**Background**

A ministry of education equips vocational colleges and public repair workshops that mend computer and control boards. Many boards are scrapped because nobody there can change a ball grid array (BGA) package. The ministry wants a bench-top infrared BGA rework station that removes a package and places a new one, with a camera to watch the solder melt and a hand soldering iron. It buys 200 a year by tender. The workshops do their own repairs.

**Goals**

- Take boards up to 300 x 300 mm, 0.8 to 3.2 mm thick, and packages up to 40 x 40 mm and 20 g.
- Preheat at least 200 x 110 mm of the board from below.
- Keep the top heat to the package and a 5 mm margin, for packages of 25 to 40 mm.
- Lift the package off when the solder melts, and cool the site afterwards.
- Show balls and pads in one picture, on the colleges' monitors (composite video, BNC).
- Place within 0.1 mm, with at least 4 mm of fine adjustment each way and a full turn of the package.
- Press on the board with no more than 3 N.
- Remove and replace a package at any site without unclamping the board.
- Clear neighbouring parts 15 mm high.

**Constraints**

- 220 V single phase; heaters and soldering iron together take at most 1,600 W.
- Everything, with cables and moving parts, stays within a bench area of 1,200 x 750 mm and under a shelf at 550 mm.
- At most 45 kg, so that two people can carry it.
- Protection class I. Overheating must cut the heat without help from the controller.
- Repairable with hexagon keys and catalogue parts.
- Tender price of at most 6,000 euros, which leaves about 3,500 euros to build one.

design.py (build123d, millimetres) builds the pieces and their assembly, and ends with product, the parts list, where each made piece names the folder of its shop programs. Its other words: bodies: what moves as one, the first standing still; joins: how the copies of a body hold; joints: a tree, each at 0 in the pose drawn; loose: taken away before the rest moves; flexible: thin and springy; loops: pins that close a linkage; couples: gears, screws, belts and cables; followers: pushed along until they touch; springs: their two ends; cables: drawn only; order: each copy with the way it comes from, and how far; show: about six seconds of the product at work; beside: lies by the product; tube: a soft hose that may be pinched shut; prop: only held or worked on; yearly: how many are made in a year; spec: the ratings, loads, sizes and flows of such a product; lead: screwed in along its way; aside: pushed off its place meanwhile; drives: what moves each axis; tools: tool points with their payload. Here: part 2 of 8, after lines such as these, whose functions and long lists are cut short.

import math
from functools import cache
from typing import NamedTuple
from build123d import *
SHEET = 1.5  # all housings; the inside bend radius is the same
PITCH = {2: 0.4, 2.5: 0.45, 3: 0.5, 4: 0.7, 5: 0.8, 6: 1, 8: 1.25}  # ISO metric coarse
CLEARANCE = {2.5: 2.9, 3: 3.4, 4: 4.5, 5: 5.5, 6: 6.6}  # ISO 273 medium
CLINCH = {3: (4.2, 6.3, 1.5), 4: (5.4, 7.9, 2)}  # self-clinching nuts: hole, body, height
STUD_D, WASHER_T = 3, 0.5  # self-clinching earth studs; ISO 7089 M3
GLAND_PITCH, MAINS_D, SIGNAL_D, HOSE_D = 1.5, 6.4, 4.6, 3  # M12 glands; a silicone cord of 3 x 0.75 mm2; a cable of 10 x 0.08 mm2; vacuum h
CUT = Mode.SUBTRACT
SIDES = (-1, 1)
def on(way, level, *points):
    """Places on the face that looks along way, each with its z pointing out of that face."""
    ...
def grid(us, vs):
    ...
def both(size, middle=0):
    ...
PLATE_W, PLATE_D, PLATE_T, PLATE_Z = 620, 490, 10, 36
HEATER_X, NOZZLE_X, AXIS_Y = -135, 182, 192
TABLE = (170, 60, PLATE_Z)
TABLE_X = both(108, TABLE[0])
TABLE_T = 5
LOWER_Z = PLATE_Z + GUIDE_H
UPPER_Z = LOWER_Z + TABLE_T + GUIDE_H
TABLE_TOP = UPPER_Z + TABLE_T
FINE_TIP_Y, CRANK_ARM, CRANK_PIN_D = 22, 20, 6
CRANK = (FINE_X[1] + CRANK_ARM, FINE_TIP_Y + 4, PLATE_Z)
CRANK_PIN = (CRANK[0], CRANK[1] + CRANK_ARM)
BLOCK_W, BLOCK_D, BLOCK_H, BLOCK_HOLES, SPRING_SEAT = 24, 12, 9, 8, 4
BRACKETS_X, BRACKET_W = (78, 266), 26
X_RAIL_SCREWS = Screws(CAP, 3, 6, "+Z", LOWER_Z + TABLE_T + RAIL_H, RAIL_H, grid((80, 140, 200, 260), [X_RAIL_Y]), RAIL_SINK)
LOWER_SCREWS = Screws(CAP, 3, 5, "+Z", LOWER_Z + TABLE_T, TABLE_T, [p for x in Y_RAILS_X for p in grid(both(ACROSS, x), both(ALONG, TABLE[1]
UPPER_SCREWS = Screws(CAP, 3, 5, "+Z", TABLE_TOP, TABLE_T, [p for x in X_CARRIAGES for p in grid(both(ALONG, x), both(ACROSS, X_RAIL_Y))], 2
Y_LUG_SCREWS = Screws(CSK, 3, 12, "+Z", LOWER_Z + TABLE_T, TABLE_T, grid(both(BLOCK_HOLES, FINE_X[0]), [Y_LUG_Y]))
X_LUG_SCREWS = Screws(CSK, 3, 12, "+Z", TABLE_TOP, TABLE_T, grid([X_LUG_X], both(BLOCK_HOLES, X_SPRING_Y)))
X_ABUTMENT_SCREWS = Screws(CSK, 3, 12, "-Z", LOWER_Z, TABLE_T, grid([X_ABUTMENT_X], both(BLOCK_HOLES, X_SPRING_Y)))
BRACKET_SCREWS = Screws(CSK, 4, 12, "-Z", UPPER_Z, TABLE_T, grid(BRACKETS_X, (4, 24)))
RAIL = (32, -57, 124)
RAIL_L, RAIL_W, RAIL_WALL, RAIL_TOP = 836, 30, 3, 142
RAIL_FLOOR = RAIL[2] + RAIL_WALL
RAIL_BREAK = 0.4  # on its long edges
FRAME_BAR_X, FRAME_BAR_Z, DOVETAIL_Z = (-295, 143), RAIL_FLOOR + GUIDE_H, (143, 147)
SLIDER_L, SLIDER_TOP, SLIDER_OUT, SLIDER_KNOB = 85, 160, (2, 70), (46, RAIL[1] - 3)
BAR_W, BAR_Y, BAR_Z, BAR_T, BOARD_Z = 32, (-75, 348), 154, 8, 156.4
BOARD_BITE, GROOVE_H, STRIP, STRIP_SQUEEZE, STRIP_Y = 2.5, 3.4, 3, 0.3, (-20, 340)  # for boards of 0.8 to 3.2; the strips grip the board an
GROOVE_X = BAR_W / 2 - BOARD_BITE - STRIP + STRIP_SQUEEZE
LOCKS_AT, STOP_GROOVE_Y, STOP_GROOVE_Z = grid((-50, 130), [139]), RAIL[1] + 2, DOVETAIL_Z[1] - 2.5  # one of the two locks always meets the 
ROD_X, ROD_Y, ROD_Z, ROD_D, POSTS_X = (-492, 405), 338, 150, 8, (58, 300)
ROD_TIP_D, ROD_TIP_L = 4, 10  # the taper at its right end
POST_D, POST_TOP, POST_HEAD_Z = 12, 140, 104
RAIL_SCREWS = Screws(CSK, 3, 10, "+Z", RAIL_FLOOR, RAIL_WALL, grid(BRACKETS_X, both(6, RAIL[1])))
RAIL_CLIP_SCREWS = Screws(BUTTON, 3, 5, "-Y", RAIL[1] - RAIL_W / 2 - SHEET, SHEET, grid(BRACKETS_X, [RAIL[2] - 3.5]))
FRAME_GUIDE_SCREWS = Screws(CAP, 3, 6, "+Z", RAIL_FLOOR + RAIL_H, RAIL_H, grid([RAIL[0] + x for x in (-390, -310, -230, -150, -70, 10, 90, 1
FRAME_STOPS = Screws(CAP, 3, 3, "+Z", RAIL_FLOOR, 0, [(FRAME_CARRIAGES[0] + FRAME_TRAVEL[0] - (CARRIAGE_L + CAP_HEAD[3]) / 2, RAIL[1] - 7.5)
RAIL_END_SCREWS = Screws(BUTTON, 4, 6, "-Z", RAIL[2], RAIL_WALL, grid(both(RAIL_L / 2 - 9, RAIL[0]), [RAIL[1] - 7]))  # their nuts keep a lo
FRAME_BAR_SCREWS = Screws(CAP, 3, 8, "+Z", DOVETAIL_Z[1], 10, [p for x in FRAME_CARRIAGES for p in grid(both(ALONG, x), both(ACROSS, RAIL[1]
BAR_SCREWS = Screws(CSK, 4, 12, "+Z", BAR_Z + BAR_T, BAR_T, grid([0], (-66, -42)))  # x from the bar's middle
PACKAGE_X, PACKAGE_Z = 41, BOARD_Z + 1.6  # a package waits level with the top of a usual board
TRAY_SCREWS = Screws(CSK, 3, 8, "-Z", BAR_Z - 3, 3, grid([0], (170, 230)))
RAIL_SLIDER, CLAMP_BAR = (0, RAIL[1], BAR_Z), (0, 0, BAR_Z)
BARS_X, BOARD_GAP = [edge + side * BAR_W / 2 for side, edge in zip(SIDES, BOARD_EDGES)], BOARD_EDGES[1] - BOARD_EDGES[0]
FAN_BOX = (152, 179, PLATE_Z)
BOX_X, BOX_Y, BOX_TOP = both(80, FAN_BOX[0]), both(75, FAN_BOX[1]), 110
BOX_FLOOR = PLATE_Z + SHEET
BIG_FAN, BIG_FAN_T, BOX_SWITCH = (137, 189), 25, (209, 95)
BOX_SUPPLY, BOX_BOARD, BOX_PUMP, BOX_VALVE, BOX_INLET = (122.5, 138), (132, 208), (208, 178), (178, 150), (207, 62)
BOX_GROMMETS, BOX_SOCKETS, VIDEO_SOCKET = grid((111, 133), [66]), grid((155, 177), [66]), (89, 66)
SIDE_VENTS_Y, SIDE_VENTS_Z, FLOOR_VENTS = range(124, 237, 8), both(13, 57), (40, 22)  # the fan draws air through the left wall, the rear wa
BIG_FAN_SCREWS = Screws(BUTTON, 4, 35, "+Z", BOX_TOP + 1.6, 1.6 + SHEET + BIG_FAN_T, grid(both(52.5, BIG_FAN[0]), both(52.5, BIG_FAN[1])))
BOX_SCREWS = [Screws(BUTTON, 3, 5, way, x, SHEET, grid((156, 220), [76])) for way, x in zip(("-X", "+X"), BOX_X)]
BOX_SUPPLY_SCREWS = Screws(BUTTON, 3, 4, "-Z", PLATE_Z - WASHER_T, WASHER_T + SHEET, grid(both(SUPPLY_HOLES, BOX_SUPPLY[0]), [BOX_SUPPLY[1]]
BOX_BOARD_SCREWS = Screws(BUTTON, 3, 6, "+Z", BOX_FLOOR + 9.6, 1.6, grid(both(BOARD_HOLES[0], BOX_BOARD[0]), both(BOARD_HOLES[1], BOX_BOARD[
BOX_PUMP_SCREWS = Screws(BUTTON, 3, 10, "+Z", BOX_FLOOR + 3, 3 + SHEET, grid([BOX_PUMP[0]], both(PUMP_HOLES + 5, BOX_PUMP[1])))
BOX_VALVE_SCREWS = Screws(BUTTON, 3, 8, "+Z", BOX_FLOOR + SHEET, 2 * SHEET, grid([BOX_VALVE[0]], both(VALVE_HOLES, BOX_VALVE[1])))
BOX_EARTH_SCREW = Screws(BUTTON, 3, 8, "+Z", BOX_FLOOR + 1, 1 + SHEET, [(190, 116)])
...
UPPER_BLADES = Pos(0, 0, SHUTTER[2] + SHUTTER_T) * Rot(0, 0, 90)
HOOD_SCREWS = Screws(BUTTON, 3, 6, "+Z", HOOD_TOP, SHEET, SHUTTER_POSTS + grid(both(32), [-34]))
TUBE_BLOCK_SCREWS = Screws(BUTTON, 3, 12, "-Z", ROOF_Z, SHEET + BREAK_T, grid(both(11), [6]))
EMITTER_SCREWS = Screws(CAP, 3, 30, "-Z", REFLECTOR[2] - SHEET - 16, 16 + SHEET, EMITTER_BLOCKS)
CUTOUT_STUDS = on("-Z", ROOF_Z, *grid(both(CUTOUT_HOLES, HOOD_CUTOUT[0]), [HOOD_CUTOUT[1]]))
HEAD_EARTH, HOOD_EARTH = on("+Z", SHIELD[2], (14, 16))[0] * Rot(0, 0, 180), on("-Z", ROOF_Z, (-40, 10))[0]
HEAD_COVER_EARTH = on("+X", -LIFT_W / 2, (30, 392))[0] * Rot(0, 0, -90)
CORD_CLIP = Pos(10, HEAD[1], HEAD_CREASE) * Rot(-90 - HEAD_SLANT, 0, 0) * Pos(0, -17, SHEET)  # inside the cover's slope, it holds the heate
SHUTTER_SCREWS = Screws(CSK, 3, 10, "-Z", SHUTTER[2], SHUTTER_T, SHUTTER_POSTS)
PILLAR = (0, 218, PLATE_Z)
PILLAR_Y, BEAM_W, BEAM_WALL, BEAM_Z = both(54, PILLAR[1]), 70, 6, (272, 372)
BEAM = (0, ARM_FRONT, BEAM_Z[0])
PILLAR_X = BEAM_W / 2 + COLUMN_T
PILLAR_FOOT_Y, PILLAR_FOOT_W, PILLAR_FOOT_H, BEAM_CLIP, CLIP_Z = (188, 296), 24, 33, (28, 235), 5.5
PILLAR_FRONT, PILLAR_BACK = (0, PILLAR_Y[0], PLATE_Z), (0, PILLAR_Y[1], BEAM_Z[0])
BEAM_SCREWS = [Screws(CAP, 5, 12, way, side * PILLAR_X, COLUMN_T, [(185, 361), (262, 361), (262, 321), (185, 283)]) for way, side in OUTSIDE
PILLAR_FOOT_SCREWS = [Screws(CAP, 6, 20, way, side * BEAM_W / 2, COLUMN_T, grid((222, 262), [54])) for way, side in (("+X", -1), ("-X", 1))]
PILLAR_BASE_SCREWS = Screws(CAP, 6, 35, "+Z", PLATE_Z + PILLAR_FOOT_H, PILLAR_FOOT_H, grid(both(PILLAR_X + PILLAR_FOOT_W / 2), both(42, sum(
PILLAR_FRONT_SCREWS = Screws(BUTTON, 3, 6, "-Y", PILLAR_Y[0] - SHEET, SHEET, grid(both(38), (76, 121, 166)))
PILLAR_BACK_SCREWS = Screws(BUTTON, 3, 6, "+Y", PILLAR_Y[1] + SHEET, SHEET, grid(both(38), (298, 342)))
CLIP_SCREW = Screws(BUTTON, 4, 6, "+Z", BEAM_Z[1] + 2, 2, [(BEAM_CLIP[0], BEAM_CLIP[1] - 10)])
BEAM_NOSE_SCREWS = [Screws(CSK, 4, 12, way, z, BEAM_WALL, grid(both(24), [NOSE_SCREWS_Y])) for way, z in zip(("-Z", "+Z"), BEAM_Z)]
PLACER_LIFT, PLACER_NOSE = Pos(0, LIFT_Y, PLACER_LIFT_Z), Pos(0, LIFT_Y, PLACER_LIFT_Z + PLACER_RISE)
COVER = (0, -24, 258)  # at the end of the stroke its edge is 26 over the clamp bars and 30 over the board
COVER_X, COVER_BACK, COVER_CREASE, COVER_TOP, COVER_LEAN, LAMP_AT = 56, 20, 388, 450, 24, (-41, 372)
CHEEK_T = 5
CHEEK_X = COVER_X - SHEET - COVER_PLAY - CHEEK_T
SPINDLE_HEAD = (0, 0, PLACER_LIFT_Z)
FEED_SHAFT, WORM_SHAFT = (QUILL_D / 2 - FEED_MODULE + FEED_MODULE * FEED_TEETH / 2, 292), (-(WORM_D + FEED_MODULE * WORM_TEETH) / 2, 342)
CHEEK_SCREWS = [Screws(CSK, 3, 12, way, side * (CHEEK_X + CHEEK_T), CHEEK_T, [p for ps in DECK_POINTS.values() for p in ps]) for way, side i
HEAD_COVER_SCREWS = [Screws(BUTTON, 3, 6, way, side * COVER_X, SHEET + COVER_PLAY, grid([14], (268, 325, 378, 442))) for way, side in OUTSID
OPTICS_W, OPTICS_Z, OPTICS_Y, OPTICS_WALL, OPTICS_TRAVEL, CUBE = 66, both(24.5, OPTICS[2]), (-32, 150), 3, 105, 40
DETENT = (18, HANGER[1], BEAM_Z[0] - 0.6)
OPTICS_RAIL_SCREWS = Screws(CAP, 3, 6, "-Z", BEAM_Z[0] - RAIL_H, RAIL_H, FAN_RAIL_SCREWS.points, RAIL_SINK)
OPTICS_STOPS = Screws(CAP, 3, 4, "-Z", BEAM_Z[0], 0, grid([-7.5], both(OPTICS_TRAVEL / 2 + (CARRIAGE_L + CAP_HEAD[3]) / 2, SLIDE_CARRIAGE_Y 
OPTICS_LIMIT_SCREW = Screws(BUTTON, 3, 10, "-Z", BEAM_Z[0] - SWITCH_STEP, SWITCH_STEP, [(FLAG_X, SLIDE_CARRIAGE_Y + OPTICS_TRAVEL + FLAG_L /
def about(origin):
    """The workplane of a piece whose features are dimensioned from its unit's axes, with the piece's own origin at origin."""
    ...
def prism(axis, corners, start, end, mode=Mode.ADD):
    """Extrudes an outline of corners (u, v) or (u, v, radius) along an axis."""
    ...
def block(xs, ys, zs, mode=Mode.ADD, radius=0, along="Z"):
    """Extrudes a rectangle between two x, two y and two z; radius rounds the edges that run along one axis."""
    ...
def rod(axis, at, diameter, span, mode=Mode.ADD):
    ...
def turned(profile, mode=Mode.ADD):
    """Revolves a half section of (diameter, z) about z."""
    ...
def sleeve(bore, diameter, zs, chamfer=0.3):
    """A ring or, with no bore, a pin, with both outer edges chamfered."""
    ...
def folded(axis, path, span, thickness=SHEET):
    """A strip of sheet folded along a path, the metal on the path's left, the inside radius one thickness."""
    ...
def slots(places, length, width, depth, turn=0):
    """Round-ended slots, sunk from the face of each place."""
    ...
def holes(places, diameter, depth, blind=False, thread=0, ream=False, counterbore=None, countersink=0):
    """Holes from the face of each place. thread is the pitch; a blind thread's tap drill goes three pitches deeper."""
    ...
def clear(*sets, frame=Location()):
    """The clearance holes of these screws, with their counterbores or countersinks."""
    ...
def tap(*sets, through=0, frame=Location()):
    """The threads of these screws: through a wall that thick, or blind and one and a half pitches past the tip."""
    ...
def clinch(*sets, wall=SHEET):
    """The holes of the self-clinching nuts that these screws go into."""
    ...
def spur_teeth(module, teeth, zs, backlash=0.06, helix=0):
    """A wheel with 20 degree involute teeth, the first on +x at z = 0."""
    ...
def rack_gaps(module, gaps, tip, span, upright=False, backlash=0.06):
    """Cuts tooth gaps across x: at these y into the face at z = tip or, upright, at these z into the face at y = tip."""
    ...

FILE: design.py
def make_spring_block():
    """Seats one end of a table spring."""
    with BuildPart() as piece:
        block(both(BLOCK_W / 2), both(BLOCK_D / 2), (0, BLOCK_H))
        holes(on("+Z", BLOCK_H, *grid(both(BLOCK_HOLES), [0])), 3, BLOCK_H, thread=PITCH[3])
        holes(on("+Y", BLOCK_D / 2, (0, BLOCK_H / 2 + 0.5)), 6.4, SPRING_SEAT, blind=True)
        holes(on("-Y", -BLOCK_D / 2, (0, BLOCK_H / 2 + 0.5)), 3.98, BLOCK_D - SPRING_SEAT, ream=True)
    return piece.part


def make_lower_table():
    """Slides along y; the crank's pin passes through its notch."""
    with BuildPart(about(TABLE)) as piece:
        notch = both(11, CRANK[0])
        prism("Z", [(TABLE_X[0], 20), (notch[0], 20), (notch[0], 58, 6), (notch[1], 58, 6), (notch[1], 20), (TABLE_X[1], 20), (TABLE_X[1], 92), (TABLE_X[0], 92)], LOWER_Z, LOWER_Z + TABLE_T)
        clear(LOWER_SCREWS, Y_LUG_SCREWS, X_ABUTMENT_SCREWS)
        tap(X_RAIL_SCREWS, through=TABLE_T)
    return piece.part


def make_upper_table():
    """Slides along x; the crank's pin bears on its window's right wall, which is greased."""
    with BuildPart(about(TABLE)) as piece:
        block(TABLE_X, (-8, 90), (UPPER_Z, TABLE_TOP))
        block((CRANK[0] - 14, CRANK[0] + CRANK_PIN_D / 2), both(15, CRANK_PIN[1]), (UPPER_Z, TABLE_TOP), CUT, radius=6)
        clear(UPPER_SCREWS, X_LUG_SCREWS, BRACKET_SCREWS)
    return piece.part


def make_bell_crank():
    """Turns the second fine screw's push into a move along x."""
    with BuildPart() as piece:
        prism("Z", [(7, -7, 6), (7, CRANK_ARM + 7, 6), (-7, CRANK_ARM + 7, 6), (-7, 4, 4), (-CRANK_ARM, 4), (-CRANK_ARM, -2), (-9, -2), (-5, -7)], 0, 8)
        rod("Z", (-CRANK_ARM, 0), 8, (0, 8))
        holes(on("+Z", 8, (0, 0)), 6, 8, ream=True)
        holes(on("+Z", 8, (0, CRANK_ARM)), CRANK_PIN_D - 0.02, 8, ream=True)
    return piece.part


def make_rail_bracket():
    """Leans forward from the table to the front rail."""
    with BuildPart() as piece:
        top, front = RAIL[2] - TABLE_TOP, RAIL[1] - RAIL_W / 2
        prism("X", [(-8, 0), (36, 0), (36, 12), (front + RAIL_W, top - 8, 8), (front + RAIL_W, top), (front, top), (front, top - 8), (front + 12, top - 18)], *both(BRACKET_W / 2))
        prism("X", [(-14, 14, 4.5), (20, 14, 4.5), (-46, 46, 4.5)], *both(BRACKET_W / 2), CUT)
        tap(*[s._replace(points=s.points[:len(s.points) // 2]) for s in (BRACKET_SCREWS, RAIL_SCREWS, RAIL_CLIP_SCREWS)], frame=Pos(-BRACKETS_X[0], 0, -TABLE_TOP))
    return piece.part


def make_rail_clip():
    """The front rail is laid against it."""
    with BuildPart() as piece:
        block(both(BRACKET_W / 2), (-4.5, 7), (-SHEET, 0), radius=1)
        holes(on("+Z", 0, (0, 0)), CLEARANCE[3], SHEET)
    return piece.part


# Front rail and board frame

def make_front_rail():
    """An extruded channel with two grooves in each wall; the die breaks the edges that a hand runs along."""
    with BuildPart(about(RAIL)) as piece:
        half = [(15 - RAIL_BREAK, RAIL[2]), (15, RAIL[2] + RAIL_BREAK), (15, 128), (13.8, 128.6), (13.8, 130.4), (15, 131), (15, 133), (13.8, 133.6), (13.8, 135.4), (15, 136),
                (15, RAIL_TOP - RAIL_BREAK), (15 - RAIL_BREAK, RAIL_TOP), (12 + RAIL_BREAK, RAIL_TOP), (12, RAIL_TOP - RAIL_BREAK), (12, RAIL_FLOOR)]
        prism("X", [(RAIL[1] + y, z) for y, z in half] + [(RAIL[1] - y, z) for y, z in half[::-1]], *both(RAIL_L / 2, RAIL[0]))
        clear(RAIL_SCREWS, RAIL_END_SCREWS)
        tap(FRAME_GUIDE_SCREWS, FRAME_STOPS, through=RAIL_WALL)
        holes(on("+Y", RAIL[1] + RAIL_W / 2, *LOCKS_AT), 3, RAIL_WALL, thread=PITCH[3])
    return piece.part


def make_frame_bar():
    """Rides on two carriages; both sliders clamp on its dovetail, and the ends of its groove stop them."""
    with BuildPart(about(RAIL)) as piece:
        half = [(11.5, FRAME_BAR_Z), (11.5, DOVETAIL_Z[0]), (13.8, DOVETAIL_Z[1] - 0.6), (13.8, DOVETAIL_Z[1])]
        prism("X", [(RAIL[1] + y, z) for y, z in half] + [(RAIL[1] - y, z) for y, z in half[::-1]], *FRAME_BAR_X)
        clear(FRAME_BAR_SCREWS)
        block((BARS_X[0] - SLIDER_OUT[0] - 1.5, BARS_X[1] + SLIDER_OUT[1] + 1.5), both(2, STOP_GROOVE_Y), (STOP_GROOVE_Z, DOVETAIL_Z[1]), CUT, radius=1.9)
    return piece.part


def slider(side):
    """From the clamp bar's inner edge outward."""
    with BuildPart(about(RAIL_SLIDER)) as piece:
        y, low, (neck, roof) = RAIL[1], RAIL_TOP + 0.8, DOVETAIL_Z
        dovetail = [(y - 11.7, low), (y - 11.7, neck), (y - 14, roof - 0.6), (y - 14, roof + 0.2), (y + 14, roof + 0.2), (y + 14, roof - 0.6), (y + 11.7, neck), (y + 11.7, low)]
        prism("X", [(y - 20, 134), (y - 16, 134), (y - 16, low), *dovetail, (y + 24, low), (y + 24, SLIDER_TOP - 2), (y + 22, SLIDER_TOP), (y - 17, SLIDER_TOP), (y - 20, SLIDER_TOP - 3)], 0, side * SLIDER_L)
        block((0, side * BAR_W), (y - 20, y + 24), (BAR_Z, SLIDER_TOP), CUT)
        for k in range(9):  # finger grip
            block(both(1, side * (SLIDER_L - 5 - 3 * k)), (y - 20, y - 19.4), (134, SLIDER_TOP), CUT)
        holes(on("+Z", SLIDER_TOP, (side * SLIDER_KNOB[0], SLIDER_KNOB[1])), 5, SLIDER_TOP - roof - 0.2, thread=PITCH[5])
        holes(on("+Z", BAR_Z, (side * BAR_W / 2, STOP_GROOVE_Y)), 3, BAR_Z - roof - 0.2, thread=PITCH[3])
        holes(on("+Z", BAR_Z, (side * BAR_W / 2, BAR_SCREWS.points[0][1])), 4, BAR_Z - roof - 0.2, thread=PITCH[4])
        holes(on("+Z", BAR_Z, (side * BAR_W / 2, BAR_SCREWS.points[1][1])), 4, BAR_Z - low, thread=PITCH[4])
    return piece.part


def make_left_slider():
    return slider(-1)


def make_right_slider():
    return slider(1)


def make_clamp_bar():
    """The board's edge goes into a groove; the front end is screwed to a slider, the rear lies on the rod, and its chamfers lead it over the rod's end."""
    with BuildPart(about(CLAMP_BAR)) as piece:
        x, top = BAR_W / 2, BAR_Z + BAR_T
        half = [(x - 3, BAR_Z), (x, BAR_Z + 1.2), (x, BOARD_Z), (GROOVE_X, BOARD_Z), (GROOVE_X, BOARD_Z + GROOVE_H), (x, BOARD_Z + GROOVE_H), (x, top - 1), (x - 1, top)]
        prism("Y", half + [(-u, z) for u, z in half[::-1]], *BAR_Y)
        holes(on("+Z", BAR_Z + BAR_T, *grid([0], range(-25, 340, 30))), 12, BAR_T, countersink=18)
        clear(BAR_SCREWS)
        tap(TRAY_SCREWS, through=BAR_T)
    return piece.part


def make_package_tray():
    """The nozzle picks the package from its pocket."""
    with BuildPart(about(CLAMP_BAR)) as piece:
        block((-10, 66), (AXIS_Y - 30, AXIS_Y + 46), (BAR_Z - 3, BAR_Z), radius=3)
        block(both(24, PACKAGE_X), both(24, AXIS_Y), (BAR_Z, PACKAGE_Z + 1), radius=3)
        block(both(21, PACKAGE_X), both(21, AXIS_Y), (PACKAGE_Z, PACKAGE_Z + 1), CUT, radius=3)
        clear(TRAY_SCREWS)
    return piece.part


def make_rear_rod():
    """Its ground taper leads a sagging clamp bar back on."""
    with BuildPart() as piece:
        length = ROD_X[1] - ROD_X[0]
        turned([(0, 0), (ROD_D, 0), (ROD_D, length - ROD_TIP_L), (ROD_TIP_D, length), (0, length)])
    return piece.part


def make_rod_post():
    with BuildPart() as piece:
        sleeve(0, POST_D, (0, POST_TOP - PLATE_Z), 0.5)
        holes(on("-Z", 0, (0, 0)), 6, 14, blind=True, thread=PITCH[6])
    return piece.part


def make_post_head():
    """Set for height on its post; the rod stands proud of it, so that the clamp bars pass over."""
    with BuildPart() as piece:
        top = ROD_Z - POST_HEAD_Z + 2
        turned([(0, 0), (15, 0), (16, 0.5), (16, 18), (20, 20), (20, top - 0.5), (19, top), (0, top)])
        holes(on("-Z", 0, (0, 0)), POST_D + 0.1, POST_TOP - POST_HEAD_Z, blind=True)
        rod("X", (0, ROD_Z - POST_HEAD_Z), ROD_D + 0.1, both(10), CUT)
        holes(on("-Y", -10, (0, ROD_Z - POST_HEAD_Z - 1), (0, 28)), 4, 7, thread=PITCH[4])
    return piece.part


# Fan box

def make_fan_box_cover():
    with BuildPart(about(FAN_BOX)) as piece:
        folded("Y", [(BOX_X[1], BOX_FLOOR), (BOX_X[1], BOX_TOP), (BOX_X[0], BOX_TOP), (BOX_X[0], BOX_FLOOR)], (BOX_Y[0] + 4, BOX_Y[1]))
        folded("X", [(BOX_Y[0] + 10, BOX_TOP), (BOX_Y[0], BOX_TOP), (BOX_Y[0], BOX_FLOOR)], (BOX_X[0] + 4, BOX_X[1] - 4))
        block(both(78, FAN_BOX[0]), (BOX_Y[0], BOX_Y[0] + SHEET), (BOX_FLOOR, BOX_TOP - 4))
        for x in (BOX_X[0], BOX_X[1] - SHEET):
            block((x, x + SHEET), (BOX_Y[0], BOX_Y[0] + 5), (BOX_FLOOR, BOX_TOP - 4))
        holes(on("+Z", BOX_TOP, BIG_FAN), 108, SHEET)
        slots(on("-X", BOX_X[0], *grid(SIDE_VENTS_Y, [sum(SIDE_VENTS_Z) / 2])), SIDE_VENTS_Z[1] - SIDE_VENTS_Z[0], 4, SHEET, 90)
        block(both(9.6, BOX_SWITCH[0]), (BOX_Y[0], BOX_Y[0] + SHEET), both(6.5, BOX_SWITCH[1]), CUT)
        clear(BIG_FAN_SCREWS._replace(level=BOX_TOP, grip=SHEET), *BOX_SCREWS)
        holes([COVER_EARTH], STUD_D, SHEET)
    return piece.part


def make_fan_box_chassis():
    """Floor, rear wall and two lips."""
    with BuildPart(about(FAN_BOX)) as piece:
        left, right = BOX_X[0] + SHEET, BOX_X[1] - SHEET
        folded("Y", [(left, 82), (left, PLATE_Z), (right, PLATE_Z), (right, 82)], (BOX_Y[0] + 2, BOX_Y[1] - 4))
        folded("X", [(BOX_Y[1] - 10, PLATE_Z), (BOX_Y[1], PLATE_Z), (BOX_Y[1], BOX_TOP - 3)], (left + 4, right - 4))
        block(both(13.75, BOX_INLET[0]), (BOX_Y[1] - SHEET, BOX_Y[1]), both(16, BOX_INLET[1]), CUT)
        slots(on("+Y", BOX_Y[1], *grid(range(84, 218, 7), [92])), 20, 4, SHEET, 90)
        slots(on("+Y", BOX_Y[1], *grid(range(84, 183, 7), [49.5])), 13, 4, SHEET, 90)
        slots(on("+Z", BOX_FLOOR, *grid(range(BOX_BOARD[0] - 36, BOX_BOARD[0] + 37, 8), [BOX_BOARD[1]])), 2 * FLOOR_VENTS[1], 5, SHEET, 90)
        for first, last in ((0, 6), (7, -1)):
            block((left, left + SHEET), (SIDE_VENTS_Y[first] - 2.5, SIDE_VENTS_Y[last] + 2.5), (SIDE_VENTS_Z[0] - 0.5, SIDE_VENTS_Z[1] + 0.5), CUT, radius=2, along="X")
        holes(on("+Y", BOX_Y[1], *BOX_GROMMETS, *BOX_SOCKETS, VIDEO_SOCKET), 12.2, SHEET)
        for screws in (BOX_BOARD_SCREWS, BOX_PUMP_SCREWS, BOX_VALVE_SCREWS, BOX_SUPPLY_SCREWS, BOX_EARTH_SCREW):
            holes(on("+Z", BOX_FLOOR, *screws.points), CLEARANCE[3], SHEET)
        clinch(*BOX_SCREWS)
    return piece.part


# Lift

def make_lift_plate():
    """Past the limit switches, the nut bracket meets the ends of its slot."""
    with BuildPart() as piece:
        block(both(LIFT_W / 2), (-LIFT_T, 0), (0, LIFT_H))
        block((11, 28.5), (-LIFT_T, 0), (NUT_Z[0] - OVERRUN, NUT_Z[1] + LIFT_TRAVEL + OVERRUN), CUT, radius=2, along="Y")
        block(both(12.5, SCREW_AT[0]), (-LIFT_T, -1.5), (6.2, 13), CUT, radius=3, along="Y")
        clear(LIFT_TOP_SCREWS, MOTOR_PLATE_SCREWS, LIFT_FOOT_SCREWS)
        tap(LIFT_RAIL_SCREWS, LIMIT_SCREWS, through=LIFT_T)
        tap(*COVER_SCREWS)
    return piece.part


def make_lift_foot():
    with BuildPart() as piece:
        block(both(LIFT_W / 2 - FOOT_PLAY), (-33, -LIFT_T), (0, 6))
        holes(on("+Z", 6, SCREW_AT), 7.5, 6)
        holes(on("+Z", 6, SCREW_AT), 8.99, 4, blind=True, ream=True, countersink=9.6)  # bearing 684
        holes(on("+Z", 6, HEAD_WIRES), 9, 6, countersink=10)
        clear(HEAD_SCREWS)
        tap(LIFT_FOOT_SCREWS)
    return piece.part


def make_lift_top():
    with BuildPart() as piece:
        block(both(14.5, SCREW_AT[0]), (-20.5, -LIFT_T), (LIFT_H - 6, LIFT_H))
        holes(on("-Z", LIFT_H - 6, SCREW_AT), 7.5, 6)
        holes(on("-Z", LIFT_H - 6, SCREW_AT), 8.99, 4, blind=True, ream=True, countersink=9.6)  # bearing 684
        tap(LIFT_TOP_SCREWS)
    return piece.part


def make_motor_plate():
    with BuildPart() as piece:
        prism("Z", [(-31, -LIFT_T), (-31, -19), (-15.5, -19, 3), (-15.5, -31), (10.5, -31), (10.5, -LIFT_T)], MOTOR_Z - 3, MOTOR_Z)
        block((-31, -15.5), (-19, -LIFT_T), (MOTOR_Z, MOTOR_Z + 3))
        holes(on("+Z", MOTOR_Z, MOTOR_AT), 7.1, 3)
        clear(MOTOR_SCREWS, frame=Pos(*MOTOR_AT, MOTOR_Z))
        tap(MOTOR_PLATE_SCREWS)
    return piece.part


def make_nut_bracket():
    """Its steel ear passes over the limit switches, and its cut corner clears the heater's cord; the nut's flange carries the head."""
    with BuildPart() as piece:
        ear = -LIFT_T - SWITCH_H - FLAG_GAP
        prism("Z", [(11.5, -22.5, 2), (23, -22.5, 8), (29, ear - 2, 2), (LIMIT_X + 2, ear - 2), (LIMIT_X + 2, ear), (27.5, ear, 1.5), (27.5, -10), (26.5, -6), (26.5, NOSE_Y[0]), (14.5, NOSE_Y[0]), (14.5, -6), (11.5, -10)], *NUT_Z)
        holes(on("+Z", NUT_Z[1], SCREW_AT), 12.03, NUT_Z[1] - NUT_Z[0], ream=True, countersink=12.6)
        tap(NUT_SCREWS)
    return piece.part


def nose(width, zs, wall, screws, lift):
    """Plugs an arm's front end up to its flange, and carries the lift's carriage and nut."""
    with BuildPart() as piece:
        low, top = (z - lift.position.Z for z in zs)
        inset = wall + 0.1
        block(both(width / 2), (NOSE_Y[0], NOSE_Y[0] + NOSE_FLANGE), (low, top))
        block(both(width / 2 - inset), NOSE_Y, (low + inset, top - inset), radius=2, along="Y")
        chamfer(piece.faces().sort_by(Axis.Y)[-1].edges(), LEAD_IN)
        clear(CARRIAGE_SCREWS, NUT_SCREWS)
        tap(*[s._replace(grip=inset) for s in screws], frame=lift.inverse())
    return piece.part


def make_arm_nose():
    return nose(ARM_W, ARM_Z, ARM_WALL, NOSE_SCREWS, REFLOW_LIFT)


def make_beam_nose():
    return nose(BEAM_W, BEAM_Z, BEAM_WALL, BEAM_NOSE_SCREWS, PLACER_NOSE)


def make_drive_wheel():
    with BuildPart() as piece:
        spur_teeth(MODULE, TEETH, (0, 4))
        turned([(0, -0.5), (5.5, -0.5), (5.5, 0), (12, 0), (12, 8.7), (11.4, 9), (0, 9)])
        holes(on("+Z", 9, (0, 0)), 4.02, 9.5, ream=True)
        holes(on("+X", 6, (0, 6.5)), 3, 4.6, thread=PITCH[3])
    return piece.part


# Reflow base

def make_base_pan():
    """Floor and four walls; the side walls' lips carry the deck and the lid."""
    with BuildPart(about(PAN)) as piece:
        front, rear = PAN_Y
        folded("X", [(front, 95), (front, PAN[2]), (rear, PAN[2]), (rear, CONSOLE_Z - 2)], both(PAN_X - 4))
        folded("Y", [(-PAN_X, 62), (-PAN_X, PAN[2]), (PAN_X, PAN[2]), (PAN_X, 62)], (front + 4, rear - 4))
        block(both(PAN_X - 2), (front, front + SHEET), (58, 95))
        block(both(PAN_X - 2), (rear - SHEET, rear), (58, CONSOLE_Z - 2))
        for side in SIDES:
            prism("X", [(front, 58), (front, 94.5), (-135, DECK_Z - 4.5), (211, DECK_Z - 4.5), (235, CONSOLE_Z - 4.5), (rear, CONSOLE_Z - 4.5), (rear, 58)], side * PAN_X, side * (PAN_X - SHEET))
            for top, span in ((DECK_Z - SHEET, (-130, 205)), (CONSOLE_Z - SHEET, (240, 299))):
                folded("Y", [(side * PAN_X, top - 8), (side * PAN_X, top), (side * (PAN_X - 16), top)][::side], span)
        block(both(9.6, PAN_SWITCH[0]), (front, front + SHEET), both(6.5, PAN_SWITCH[1]), CUT)
        for (x, z), width, height in ((INLET_AT, 27.5, 32), (SERIAL_AT, 20, 11), (K_SOCKET_AT, 17, 9)):  # IEC C14, D-sub 9, miniature K
            block(both(width / 2, x), (rear - SHEET, rear), both(height / 2, z), CUT)
        holes(on("+Y", rear, *SOCKETS_AT), 12.2, SHEET)  # GX12
        slots(on("+Y", rear, *grid([*range(-140, -59, 10), *range(60, 141, 10)], [82])), 26, 4, SHEET, 90)
        slots(on("-Z", PAN[2], *grid(range(-80, 81, 10), [BLOWER_Y])), 30, 5, SHEET, 90)  # air inlet
        clear(SUPPLY_SCREWS, STANDOFF_SCREWS, COLUMN_BASE_SCREWS)
        clinch(*PAN_NUT_SCREWS, RELAY_SCREWS)
        holes(on("+Z", FLOOR_Z, *PAN_FEET), CLEARANCE[6], SHEET)
        holes([PAN_EARTH], STUD_D, SHEET)
    return piece.part


def make_base_deck():
    with BuildPart(about(DECK)) as piece:
        folded("X", [(211, DECK_Z), (-134, DECK_Z), (PAN_Y[0], 97)], both(PAN_X))
        block(both(125), both(121), (DECK_Z - SHEET, DECK_Z), CUT, radius=4)
        clear(DECK_SCREWS)
        clinch(GRID_SCREWS, PANEL_SCREWS)
        holes([DECK_EARTH], STUD_D, SHEET)
    return piece.part


def make_heater_grid():
    """Laser-cut slots let the heat through."""
    with BuildPart(about(DECK)) as piece:
        block(both(137), both(127), (DECK_Z, DECK_Z + 1), radius=3)
        slots(on("+Z", DECK_Z + 1, *grid(range(-116, 117, 8), (-87, -29, 29, 87))), 54, 5.5, 1, 90)
        clear(GRID_SCREWS._replace(level=DECK_Z + 1, grip=1))
    return piece.part


def make_grid_frame():
    with BuildPart(about(DECK)) as piece:
        block(both(137), both(127), (DECK_Z + 1, DECK_Z + 2.5), radius=3)
        block(both(123), both(117), (DECK_Z + 1, DECK_Z + 2.5), CUT, radius=4)
        clear(GRID_SCREWS._replace(grip=SHEET))
    return piece.part


def make_heater_tray():
    """Reflects upward; each ceramic plate is clipped in a slot."""
    with BuildPart(about(DECK)) as piece:
        folded("X", [(-72, 116), (-72, TRAY_Z), (72, TRAY_Z), (72, 116)], both(134), 1)
        slots(on("+Z", TRAY_Z + 1, *grid([0], CERAMICS_Y)), 42, 15, 1)
        clear(HEATER_TRAY_SCREWS)
        clinch(TRAY_CUTOUT_SCREWS, wall=1)
        holes([TRAY_EARTH], STUD_D, 1)
    return piece.part


def make_display_panel():
    with BuildPart(about(PANEL_FOOT)) as piece:
        top = (PANEL * Pos(0, PANEL_L, 0)).position
        folded("X", [(top.Y, top.Z), PANEL_FOOT[1:], (192, PANEL_FOOT[2])], both(PAN_X - 1.8))
        for at, width, height in ((LCD_AT, 68, 26), (READOUT_AT, 29, 15)):
            with Locations(PANEL * Pos(*at, 0)):
                Box(width, height, 4 * SHEET, mode=CUT)
        clear(PANEL_SCREWS)
    return piece.part

def make_console_lid():
    with BuildPart(about(LID)) as piece:
        block(both(PAN_X), (232, PAN_Y[1]), (CONSOLE_Z - SHEET, CONSOLE_Z))
        for side in SIDES:
            block(both(COLUMN_T / 2 + 0.5, side * (ARM_W + COLUMN_T) / 2), (COLUMN_Y[0] - 0.5, PAN_Y[1]), (CONSOLE_Z - SHEET, CONSOLE_Z), CUT)
        holes(on("+Z", CONSOLE_Z, *LID_GROMMETS), 12.2, SHEET)
        holes([LID_EARTH], STUD_D, SHEET)
        clear(LID_SCREWS, LID_CLEAT_SCREWS)
    return piece.part


# Reflow column and fan arm

def make_column_plate():
    with BuildPart(about(COLUMN)) as piece:
        block(both(COLUMN_T / 2), COLUMN_Y, (FLOOR_Z, ARM_Z[1]))
        clear(*[s[1]._replace(level=COLUMN_T / 2) for s in (ARM_SCREWS, TIE_SCREWS, COLUMN_FOOT_SCREWS)])
        tap(CLEAT_SCREWS[1], through=COLUMN_T, frame=Pos(-(ARM_W + COLUMN_T) / 2, 0, 0))
        tap(COLUMN_COVER_SCREWS._replace(points=COLUMN_COVER_SCREWS.points[2:]), frame=Pos(-(ARM_W + COLUMN_T) / 2, 0, 0))
    return piece.part


def make_column_foot():
    with BuildPart(about(COLUMN)) as piece:
        block(both(ARM_W / 2), COLUMN_Y, (FLOOR_Z, 96))
        tap(COLUMN_BASE_SCREWS, *COLUMN_FOOT_SCREWS)
    return piece.part


def make_column_cleat():
    """Leads the column's tipping moment through the lid into the side walls."""
    with BuildPart(about(CLEAT)) as piece:
        block(both(CLEAT_W / 2), both(12, CLEAT[1]), (CLEAT[2] - CLEAT_H, CLEAT[2]))
        clear(CLEAT_SCREWS[1]._replace(level=CLEAT_W / 2))
        tap(LID_CLEAT_SCREWS._replace(points=[(0, CLEAT[1] + 7)]), through=CLEAT_H)
    return piece.part


def make_column_tie():
    """The fan housing hangs from it."""
    with BuildPart(about(TIE)) as piece:
        block(both(ARM_W / 2), COLUMN_Y, (TIE[2], ARM_Z[0]))
        block(both(24), both(12, TIE[1]), (TIE[2], ARM_Z[0]), CUT, radius=8)
        tap(HOUSING_SCREWS, *TIE_SCREWS)
    return piece.part


def make_column_cover():
    with BuildPart(about(LID)) as piece:
        block(both(ARM_W / 2 + COLUMN_T + 0.5), (COLUMN_Y[1], COLUMN_Y[1] + SHEET), (CONSOLE_Z + 0.5, ARM_Z[1]))
        clear(COLUMN_COVER_SCREWS)
    return piece.part


def make_reflow_arm():
    with BuildPart(about(ARM)) as piece:
        block(both(ARM_W / 2), (ARM_FRONT, COLUMN_Y[1]), ARM_Z)
        block(both(ARM_W / 2 - ARM_WALL), (ARM_FRONT, COLUMN_Y[1]), (ARM_Z[0] + ARM_WALL, ARM_Z[1] - ARM_WALL), CUT)
        holes(on("+Z", ARM_Z[1], *ARM_OUTLETS) + on("-Z", ARM_Z[0], SIGNAL_WAY), 12, ARM_WALL)
        holes(on("-Z", ARM_Z[0], MAINS_WAY), 12, ARM_WALL, thread=GLAND_PITCH)
        clear(*NOSE_SCREWS)
        tap(*ARM_SCREWS, through=ARM_WALL)
    return piece.part


def make_fan_housing():
    """A channel, open below."""
    with BuildPart(about(HOUSING)) as piece:
        x, low, top = ARM_W / 2, HOUSING[2] - 2, TIE[2]
        prism("Y", [(-x, low), (3 - x, low), (3 - x, top - 3), (x - 3, top - 3), (x - 3, low), (x, low), (x, top), (-x, top)], HOUSING[1], COLUMN_Y[1])
        holes(on("+Z", top, SIGNAL_WAY, MAINS_WAY), 12, 3)
        clear(HOUSING_SCREWS, *HOUSING_FLOOR_SCREWS)
    return piece.part


def make_housing_floor():
    with BuildPart(about(HOUSING)) as piece:
        block(both(ARM_W / 2 - 3), (HOUSING[1], COLUMN_Y[0]), (HOUSING[2], HOUSING_FLOOR))
        holes(on("+Z", HOUSING_FLOOR, SENSOR_WIRES), 10, 6)
        clear(FAN_BRACKET_SCREWS, RACK_REST_SCREW)
        tap(FAN_RAIL_SCREWS, FAN_STOPS, FAN_LIMIT_SCREWS, SENSOR_BRACKET_SCREWS, through=6)
        tap(*HOUSING_FLOOR_SCREWS)
    return piece.part


def make_fan_motor_bracket():
    with BuildPart(about(FAN_MOTOR)) as piece:
        x, y, z = FAN_MOTOR
        block((x, x + 3), both(13, y), (HOUSING_FLOOR, z + 13))
        block(both(3, x), both(13, y), (HOUSING_FLOOR, z - 14))
        holes(on("+X", x + 3, (y, z)), 7.1, 3)
        clear(MOTOR_SCREWS, frame=ARM_MOTOR)
        tap(FAN_BRACKET_SCREWS)
    return piece.part


def make_fan_tray():
    with BuildPart(about(FAN_ARM)) as piece:
        x, (front, rear), floor = FAN_ARM_W / 2, FAN_ARM_Y, FAN_ARM[2]
        folded("Y", [(-x, FAN_ARM_TOP), (-x, floor), (x, floor), (x, FAN_ARM_TOP)], (front + 4, rear))
        folded("X", [(front, FAN_ARM_TOP), (front, floor), (front + 10, floor)], both(x - 4))
        block(both(x), (front, front + SHEET), (floor + 4, FAN_ARM_TOP))
        for side in SIDES:
            block((side * x, side * (x - SHEET)), (front + 2, front + 5), (floor + 4, FAN_ARM_TOP))
        block(both(12), (rear, SLIDE_CARRIAGE_Y + 12), (floor, RACK[2]))
        holes(on("-Z", floor, FAN_ARM[:2]), 54, SHEET)
        holes([aim * Pos(0, -15, 0) for aim in LASER_AIMS], 7, SHEET)  # the laser beams
        clear(SMALL_FAN_SCREWS, RACK_SCREWS, LASER_SCREWS, SPINE_SCREWS, FAN_ARM_SCREWS._replace(level=RACK[2], grip=SHEET, sink=0))
    return piece.part


def make_tray_spine():
    """Carries the fan tray on its carriage; steel, since its pad is the flag of both limit switches."""
    with BuildPart(about(FAN_ARM)) as piece:
        near, far = both(FLAG_L / 2, SLIDE_CARRIAGE_Y)
        prism("Z", [(-12, 36, 2), (12, 36, 2), (12, far, 2), (FLAG_X - 4, far), (FLAG_X - 4, near), (-12, near, 3)], RACK[2], RACK[2] + SPINE_T)
        block((FLAG_X - 4, -12.5), (near, far), (HOUSING_FLOOR + SWITCH_H + FLAG_GAP, RACK[2]))
        clear(FAN_ARM_SCREWS._replace(grip=SPINE_T))
        tap(SPINE_SCREWS, through=SPINE_T)
    return piece.part


def make_catch_plate():
    """Guards the fan, holds its nuts, and takes a package that is let go."""
    with BuildPart(about(FAN_ARM)) as piece:
        low = RACK[2] + SMALL_FAN_T
        block(both(33), both(32, FAN_ARM[1]), (low, low + 1), radius=3)
        slots(on("+Z", low + 1, *grid([4.5 * k for k in range(-5, 6)], [FAN_ARM[1]])), 40, 3, 1, 90)
        clinch(SMALL_FAN_SCREWS, wall=1)
    return piece.part


def make_rack_rest():
    """Holds the rack up to its wheel."""
    with BuildPart() as piece:
        sleeve(0, 10, (0, RACK[2] - HOUSING_FLOOR - 0.2), 0.5)
        holes(on("-Z", 0, (0, 0)), 3, 5, blind=True, thread=PITCH[3])
    return piece.part


def make_fan_rack():
    with BuildPart(about(RACK)) as piece:
        block(both(RACK_W / 2, RACK[0]), RACK_Y, (RACK[2], RACK[2] + RACK_H))
        rack_gaps(MODULE, [RACK[1] - k * math.pi * MODULE for k in range(-2, 45)], RACK[2] + RACK_H, both(RACK_W / 2, RACK[0]))
        tap(RACK_SCREWS, through=RACK_H)
    return piece.part


def make_sensor_bracket():
    with BuildPart(about(SENSOR)) as piece:
        folded("Y", [(30, HOUSING[2]), (10, HOUSING[2]), (10, SENSOR[2] - 6)], (93, 126))
        clear(SENSOR_BRACKET_SCREWS, SENSOR_SCREWS)
    return piece.part


# Reflow head

def make_head_cover():
    with BuildPart(about(HEAD)) as piece:
        x, front = LIFT_W / 2 + SHEET, HEAD[1]
        folded("Z", [(-x, LIFT_Y), (-x, front), (x, front), (x, LIFT_Y)], (HEAD_Z, HEAD_CREASE - 3))
        folded("X", [(LIFT_Y, HEAD_TOP), (front + HEAD_LEAN, HEAD_TOP), (front, HEAD_CREASE), (front, HEAD_CREASE - 10)], both(x - 3.5))
        for side in SIDES:
            prism("X", [(front + 3, HEAD_CREASE - 4), (LIFT_Y, HEAD_CREASE - 4), (LIFT_Y, HEAD_TOP), (front + HEAD_LEAN, HEAD_TOP), (front + 0.5, HEAD_CREASE + 1), (front + 3, HEAD_CREASE - 1)], side * x, side * (x - SHEET))
        block((-4, 14), (front, front + SHEET), both(24, COLLAR_Z - 12), CUT, radius=3, along="Y")  # for the vacuum hose and the tube's switch
        holes(on("+X", x, HEAD_GLAND), 12.2, SHEET)
        holes(on("-X", -x, HEAD_GROMMET), 12.2, SHEET)
        holes([HEAD_COVER_EARTH, CORD_CLIP], STUD_D, SHEET)
        clear(*COVER_SCREWS, frame=REFLOW_LIFT)
    return piece.part


def make_hood():
    with BuildPart(about(HOOD)) as piece:
        (front, rear), low = HOOD_Y, HOOD[2]
        brow, rise = front + HOOD_LEAN, HOOD_TOP - HOOD_CREASE
        folded("X", [(rear, KNOB_Z - 3), (rear, HOOD_TOP), (brow, HOOD_TOP), (front, HOOD_CREASE), (front, low)], both(HOOD_X - 3.5))
        folded("Y", [(HOOD_X, HOOD_TOP - 8), (HOOD_X, HOOD_TOP), (-HOOD_X, HOOD_TOP), (-HOOD_X, HOOD_TOP - 8)], (brow + 3.5, rear - 4))
        block(both(HOOD_X - 2), (front, front + SHEET), (low, HOOD_CREASE - 2))
        for side in SIDES:
            prism("X", [(front, low), (rear, low), (rear, HOOD_TOP - 4), (brow - 2.4, HOOD_TOP - 4), (front, HOOD_CREASE)], side * HOOD_X, side * (HOOD_X - SHEET))
        slots([Location(Plane((side * x, front + HOOD_LEAN / 2, HOOD_CREASE + rise / 2), (1, 0, 0), (0, -rise, HOOD_LEAN))) for side in SIDES for x in (13, 21, 29)], 13, 2.5, SHEET, 90)
        slots(on("+Y", rear, *grid(range(-48, 49, 6), [HOOD_CREASE])), 24, 3, SHEET, 90)
        slots(on("-Y", front, (0, KNOB_Z)), 54, 3.2, SHEET)
        slots(on("+X", HOOD_X, (SIDE_KNOB_Y, KNOB_Z)), 2 * BLADE_TRAVEL + 3, 3.2, SHEET)
        slots(on("-Y", front, *grid(range(-BLADE_TRAVEL, BLADE_TRAVEL + 1, 5), [KNOB_Z + 9])), 4, 0.4, 0.3, 90)  # a tick for each 10 mm of aperture
        slots(on("+X", HOOD_X, *grid(range(SIDE_KNOB_Y - BLADE_TRAVEL, SIDE_KNOB_Y + BLADE_TRAVEL + 1, 5), [KNOB_Z + 9])), 4, 0.4, 0.3, 90)
        holes(on("+Z", HOOD_TOP, (0, 0)), 5, SHEET)
        holes(on("+Z", HOOD_TOP, HOOD_WIRES), 8, SHEET)
        holes([HOOD_EARTH, *CUTOUT_STUDS], STUD_D, SHEET)
        holes(on("+Z", HOOD_TOP, *HOOD_SCREWS.points, *TUBE_BLOCK_SCREWS.points, *EMITTER_BLOCKS[1::2]), CLEARANCE[3], SHEET)
    return piece.part


def make_heat_break():
    """Keeps the hood's heat from the lift and the tube block."""
    with BuildPart(about(HEAD)) as piece:
        half = [(TUBE_BLOCK_X, TUBE_BLOCK_FOOT), (TUBE_BLOCK_X, HEAD[1], 1.5), (LIFT_W / 2 + SHEET, HEAD[1]), (LIFT_W / 2 + SHEET, LIFT_Y - LIFT_T)]
        prism("Z", half + [(-x, *rest) for x, *rest in half[::-1]], HOOD_TOP, HEAD_Z)
        block((-12, 24), (24, 46), (HOOD_TOP, HEAD_Z), CUT, radius=4)
        holes(on("+Z", HEAD_Z, (0, 0)), 5, BREAK_T)
        holes(on("+Z", HEAD_Z, HOOD_WIRES), 12, BREAK_T)
        holes(on("+Z", HEAD_Z, *TUBE_BLOCK_SCREWS.points, *EMITTER_BLOCKS[1::2]), CLEARANCE[3], BREAK_T)
    return piece.part


def make_tube_block():
    """The bright block that guides the removal tube; the floor of its pocket carries the switch, and keeps the collar from turning."""
    with BuildPart(about(TUBE_BLOCK)) as piece:
        prism("X", [(HEAD[1], HEAD_Z), (HEAD[1], TUBE_BLOCK_TOP), (-14, TUBE_BLOCK_TOP), (-14, 359), (TUBE_BLOCK_FOOT, 339), (TUBE_BLOCK_FOOT, HEAD_Z)], *both(TUBE_BLOCK_X))
        block((-5.6, 13.6), (POCKET_Y, HEAD[1]), (COLLAR_Z - TUBE_TRAVEL - 3, COLLAR_Z + COLLAR_H), CUT, radius=2.55, along="Y")
        ends = on("+Z", TUBE_BLOCK_TOP, (0, 0)) + on("-Z", HEAD_Z, (0, 0))
        holes(ends, 5, 20)
        holes(ends, 8, BUSH_L, blind=True, ream=True, countersink=8.6)
        tap(TUBE_BLOCK_SCREWS, TUBE_SWITCH_SCREW)
    return piece.part


def make_tube_bush():
    with BuildPart() as piece:
        sleeve(0, 8.03, (0, BUSH_L))
        holes(on("+Z", BUSH_L, (0, 0)), TUBE_D + 0.05, BUSH_L, ream=True)
    return piece.part


def make_removal_tube():
    """Hard-drawn tube; the cap closes its upper end."""
    with BuildPart() as piece:
        turned([(2, 0), (TUBE_D, 0), (TUBE_D, TUBE_Z[1] - TUBE_Z[0]), (2, TUBE_Z[1] - TUBE_Z[0])])
        holes(on("+Y", TUBE_D / 2, (0, COLLAR_Z + COLLAR_H / 2 - TUBE_Z[0])), 1.2, 1)
    return piece.part


def make_tube_collar():
    """Takes the spring's push and the hose nipple; its flag passes over the switch."""
    with BuildPart() as piece:
        half, flag = COLLAR_HALF, COLLAR_BACK - 2
        prism("Z", [(-half, -half), (half, -half), (half, flag, 1.5), (11, flag), (11, COLLAR_BACK), (-half, COLLAR_BACK)], 0, COLLAR_H)
        holes(on("+Z", COLLAR_H, (0, 0)), TUBE_D + 0.05, COLLAR_H, ream=True)
        holes(on("+Y", COLLAR_BACK, (0, COLLAR_H / 2)), 3, 4, blind=True, thread=PITCH[3])
        holes(on("+Y", COLLAR_BACK, (0, COLLAR_H / 2)), 3 - PITCH[3], COLLAR_BACK - 0.7)
    return piece.part


def make_tube_cap():
    with BuildPart() as piece:
        turned([(0, 0), (8, 0), (9, 0.5), (9, 5), (18, 10), (18, 12.5), (17, 13), (0, 13)])
        holes(on("-Z", 0, (0, 0)), TUBE_D + 0.05, 8, blind=True)
    return piece.part


def make_reflector():
    with BuildPart(about(REFLECTOR)) as piece:
        folded("Y", [(41, 289), (41, REFLECTOR[2]), (-41, REFLECTOR[2]), (-41, 289)], both(38))
        holes(on("+Z", REFLECTOR[2], (0, 0)), 5, SHEET)
        clear(EMITTER_SCREWS._replace(level=REFLECTOR[2] - SHEET, grip=SHEET))
    return piece.part


def make_heat_shield():
    """Bright sheet between the reflector and the roof, with air on both sides."""
    with BuildPart(about(SHIELD)) as piece:
        block(both(45), both(38), (SHIELD[2] - SHIELD_T, SHIELD[2]), radius=3)
        holes(on("+Z", SHIELD[2], (0, 0)), 5, SHIELD_T)
        holes(on("+Z", SHIELD[2], *EMITTER_BLOCKS), CLEARANCE[3], SHIELD_T)
        holes([HEAD_EARTH], STUD_D, SHIELD_T)
    return piece.part


def make_shutter_plate():
    """Two blades slide on each face, each pair over a lever in a pocket."""
    with BuildPart(about(SHUTTER)) as piece:
        prism("Z", [(-55.5, -47), (47, -47), (47, -2, 3), (55.5, -2), (55.5, 14), (47, 14, 3), (47, 47), (-47, 47), (-55.5, 38)], SHUTTER[2], SHUTTER[2] + SHUTTER_T)
        block(both(30), both(30), (SHUTTER[2], SHUTTER[2] + SHUTTER_T), CUT, radius=3)
        prism("Z", [(20, -45, 3), (57, -45), (57, -3), (45, -3), (45, 15), (57, 15), (57, 45), (20, 45, 3)], SHUTTER[2], SHUTTER[2] + LEVER_POCKET, CUT)
        top, swing = SHUTTER[2] + SHUTTER_T, [(45, -19.6, 3), (0, -32.5), (-45, -19.6, 3), (-45, -52), (45, -52)]
        prism("Z", swing, top - LEVER_POCKET, top, CUT)
        chamfer([edge for edge in piece.edges() if edge.bounding_box().min.Z > top - SHUTTER[2] - 0.01 and 30 < abs(edge.center().X) < 40 and -24 < edge.center().Y < -20], 0.4)  # a blade's tip rides up it
        for blades in (LOWER_BLADES, UPPER_BLADES):
            holes([blades * p for p in on("+Z", -LEVER_POCKET, (LEVER_X, 0))], 2.98, SHUTTER_T - LEVER_POCKET, ream=True)
            holes([blades * p for p in on("+Z", 0, *grid(BLADE_GUIDES, both(LEVER_ARM)))], 2.5, SHUTTER_T, thread=PITCH[2.5])
        clear(SHUTTER_SCREWS)
    return piece.part


def make_blade_lever():
    with BuildPart() as piece:
        block(both(3.5), both(LEVER_ARM + 3), (0, SHEET), radius=3)
        holes(on("+Z", SHEET, (0, 0)), 3.05, SHEET, ream=True)
        holes(on("+Z", SHEET, *grid([0], both(LEVER_ARM))), LEVER_PIN - 0.02, SHEET, ream=True)
    return piece.part


def blade(tab_x=0, wall=0, rise=0):
    """Drawn for an aperture of 40; a driven blade has a tab for its knob, and the plain one lies opposite, turned half round."""
    with BuildPart() as piece:
        prism("Z", [(-40.5, -44), (40.5, -44), (40.5, -31.5), (-20, -31.5), (-20, 31), (-40.5, 31)], 0, SHEET)
        if rise:
            foot = 0 if rise > 0 else SHEET
            folded("X", [(-wall, rise), (-wall, foot), (-42, foot)][::1 if rise > 0 else -1], both(6, tab_x))
            holes(on("-Y", -wall, (tab_x, rise - math.copysign(5, rise))), CLINCH[3][0], SHEET)
        hand = 1 if rise else -1
        slots(on("+Z", SHEET, *grid([hand * x for x in BLADE_GUIDES], [-LEVER_ARM])), 2 * BLADE_TRAVEL + 3.5, 3.7, SHEET)
        slots(on("+Z", SHEET, (hand * LEVER_X, 0.7 - LEVER_ARM)), 5.5, LEVER_PIN + 0.2, SHEET, 90)
    return piece.part


def make_plain_blade():
    return blade()


def make_front_blade():
    return blade(0, -HOOD_Y[0] - SHEET, SHUTTER[2] - KNOB_Z - 5)


def make_side_blade():
    return blade(SIDE_KNOB_Y, HOOD_X - SHEET, KNOB_Z + 5 - SHUTTER[2] - SHUTTER_T)


# Placement column

def make_pillar_plate():
    with BuildPart(about(PILLAR)) as piece:
        block(both(COLUMN_T / 2), PILLAR_Y, (PLATE_Z, BEAM_Z[1]))
        clear(*[s._replace(way="+X", level=COLUMN_T / 2) for s in (BEAM_SCREWS[1], PILLAR_FOOT_SCREWS[1])])
        tap(*[s._replace(points=[(0, z) for x, z in s.points if x > 0]) for s in (PILLAR_FRONT_SCREWS, PILLAR_BACK_SCREWS)])
    return piece.part


def make_pillar_foot():
    with BuildPart(about(PILLAR)) as piece:
        block(both(PILLAR_FOOT_W / 2), PILLAR_FOOT_Y, (PLATE_Z, PLATE_Z + PILLAR_FOOT_H))
        clear(PILLAR_BASE_SCREWS._replace(points=[(0, y) for x, y in PILLAR_BASE_SCREWS.points if x > 0]))
        tap(PILLAR_FOOT_SCREWS[1], frame=Pos(-PILLAR_X - PILLAR_FOOT_W / 2, 0, 0))
    return piece.part


def make_pillar_front():
    with BuildPart(about(PILLAR_FRONT)) as piece:
        block(both(PILLAR_X + 1), (PILLAR_Y[0] - SHEET, PILLAR_Y[0]), (PLATE_Z + 0.5, 186))
        clear(PILLAR_FRONT_SCREWS)
    return piece.part


def make_pillar_back():
    with BuildPart(about(PILLAR_BACK)) as piece:
        block(both(PILLAR_X + 1), (PILLAR_Y[1], PILLAR_Y[1] + SHEET), BEAM_Z)
        clear(PILLAR_BACK_SCREWS)
    return piece.part


def make_placer_beam():
    with BuildPart(about(BEAM)) as piece:
        block(both(BEAM_W / 2), (ARM_FRONT, PILLAR_Y[1]), BEAM_Z)
        block(both(BEAM_W / 2 - BEAM_WALL), (ARM_FRONT, PILLAR_Y[1]), (BEAM_Z[0] + BEAM_WALL, BEAM_Z[1] - BEAM_WALL), CUT)
        holes(on("-Z", BEAM_Z[0], *grid([DETENT[0]], (DETENT[1], DETENT[1] + OPTICS_TRAVEL))), 1.5, BEAM_WALL)  # the drawer's detents, with a ramp of 30 degrees
        clear(*BEAM_NOSE_SCREWS)
        tap(*BEAM_SCREWS, OPTICS_RAIL_SCREWS, OPTICS_STOPS, OPTICS_LIMIT_SCREW, CLIP_SCREW, through=BEAM_WALL)
    return piece.part


# Placement head

def make_placer_cover():
    with BuildPart(about(COVER)) as piece:
        front, low = COVER[1:]
        folded("Z", [(-COVER_X, COVER_BACK), (-COVER_X, front), (COVER_X, front), (COVER_X, COVER_BACK)], (low, COVER_CREASE - 3))
        folded("X", [(COVER_BACK, COVER_TOP), (front + COVER_LEAN, COVER_TOP), (front, COVER_CREASE), (front, COVER_CREASE - 10)], both(COVER_X - 3.5))
        for side in SIDES:
            prism("X", [(front + 3, COVER_CREASE - 4), (COVER_BACK, COVER_CREASE - 4), (COVER_BACK, COVER_TOP), (front + COVER_LEAN, COVER_TOP), (front + 0.5, COVER_CREASE + 1), (front + 3, COVER_CREASE - 1)], side * COVER_X, side * (COVER_X - SHEET))
        for y, z in (FEED_SHAFT, WORM_SHAFT):  # open to the rear, so that the cover slides on past the shafts
            slots(on("+X", COVER_X, (y + 20, z)), 46, 6, SHEET)
        holes(on("-Y", front, LAMP_AT), 6.2, SHEET)
        clear(*HEAD_COVER_SCREWS)
    return piece.part


def cheek(k):
    """Both knob shafts run in the two cheeks."""
    with BuildPart(about(SPINDLE_HEAD)) as piece:
        way, side = OUTSIDE[k]
        front, top = COVER[1] + 3.5, COVER_TOP - 4
        prism("X", [(front, 260), (44, 260), (44, 385), (COVER_BACK, 385, 4), (COVER_BACK, top), (6, top), (6, 385, 4), (front, 385)], side * CHEEK_X, side * (CHEEK_X + CHEEK_T))
        holes(on(OUTSIDE[1 - k][0], side * CHEEK_X, FEED_SHAFT, WORM_SHAFT), 5, CHEEK_T, ream=True, countersink=5.6)
        clear(CHEEK_SCREWS[k])
        tap(HEAD_COVER_SCREWS[k], through=CHEEK_T)
    return piece.part


def make_left_cheek():
    return cheek(0)
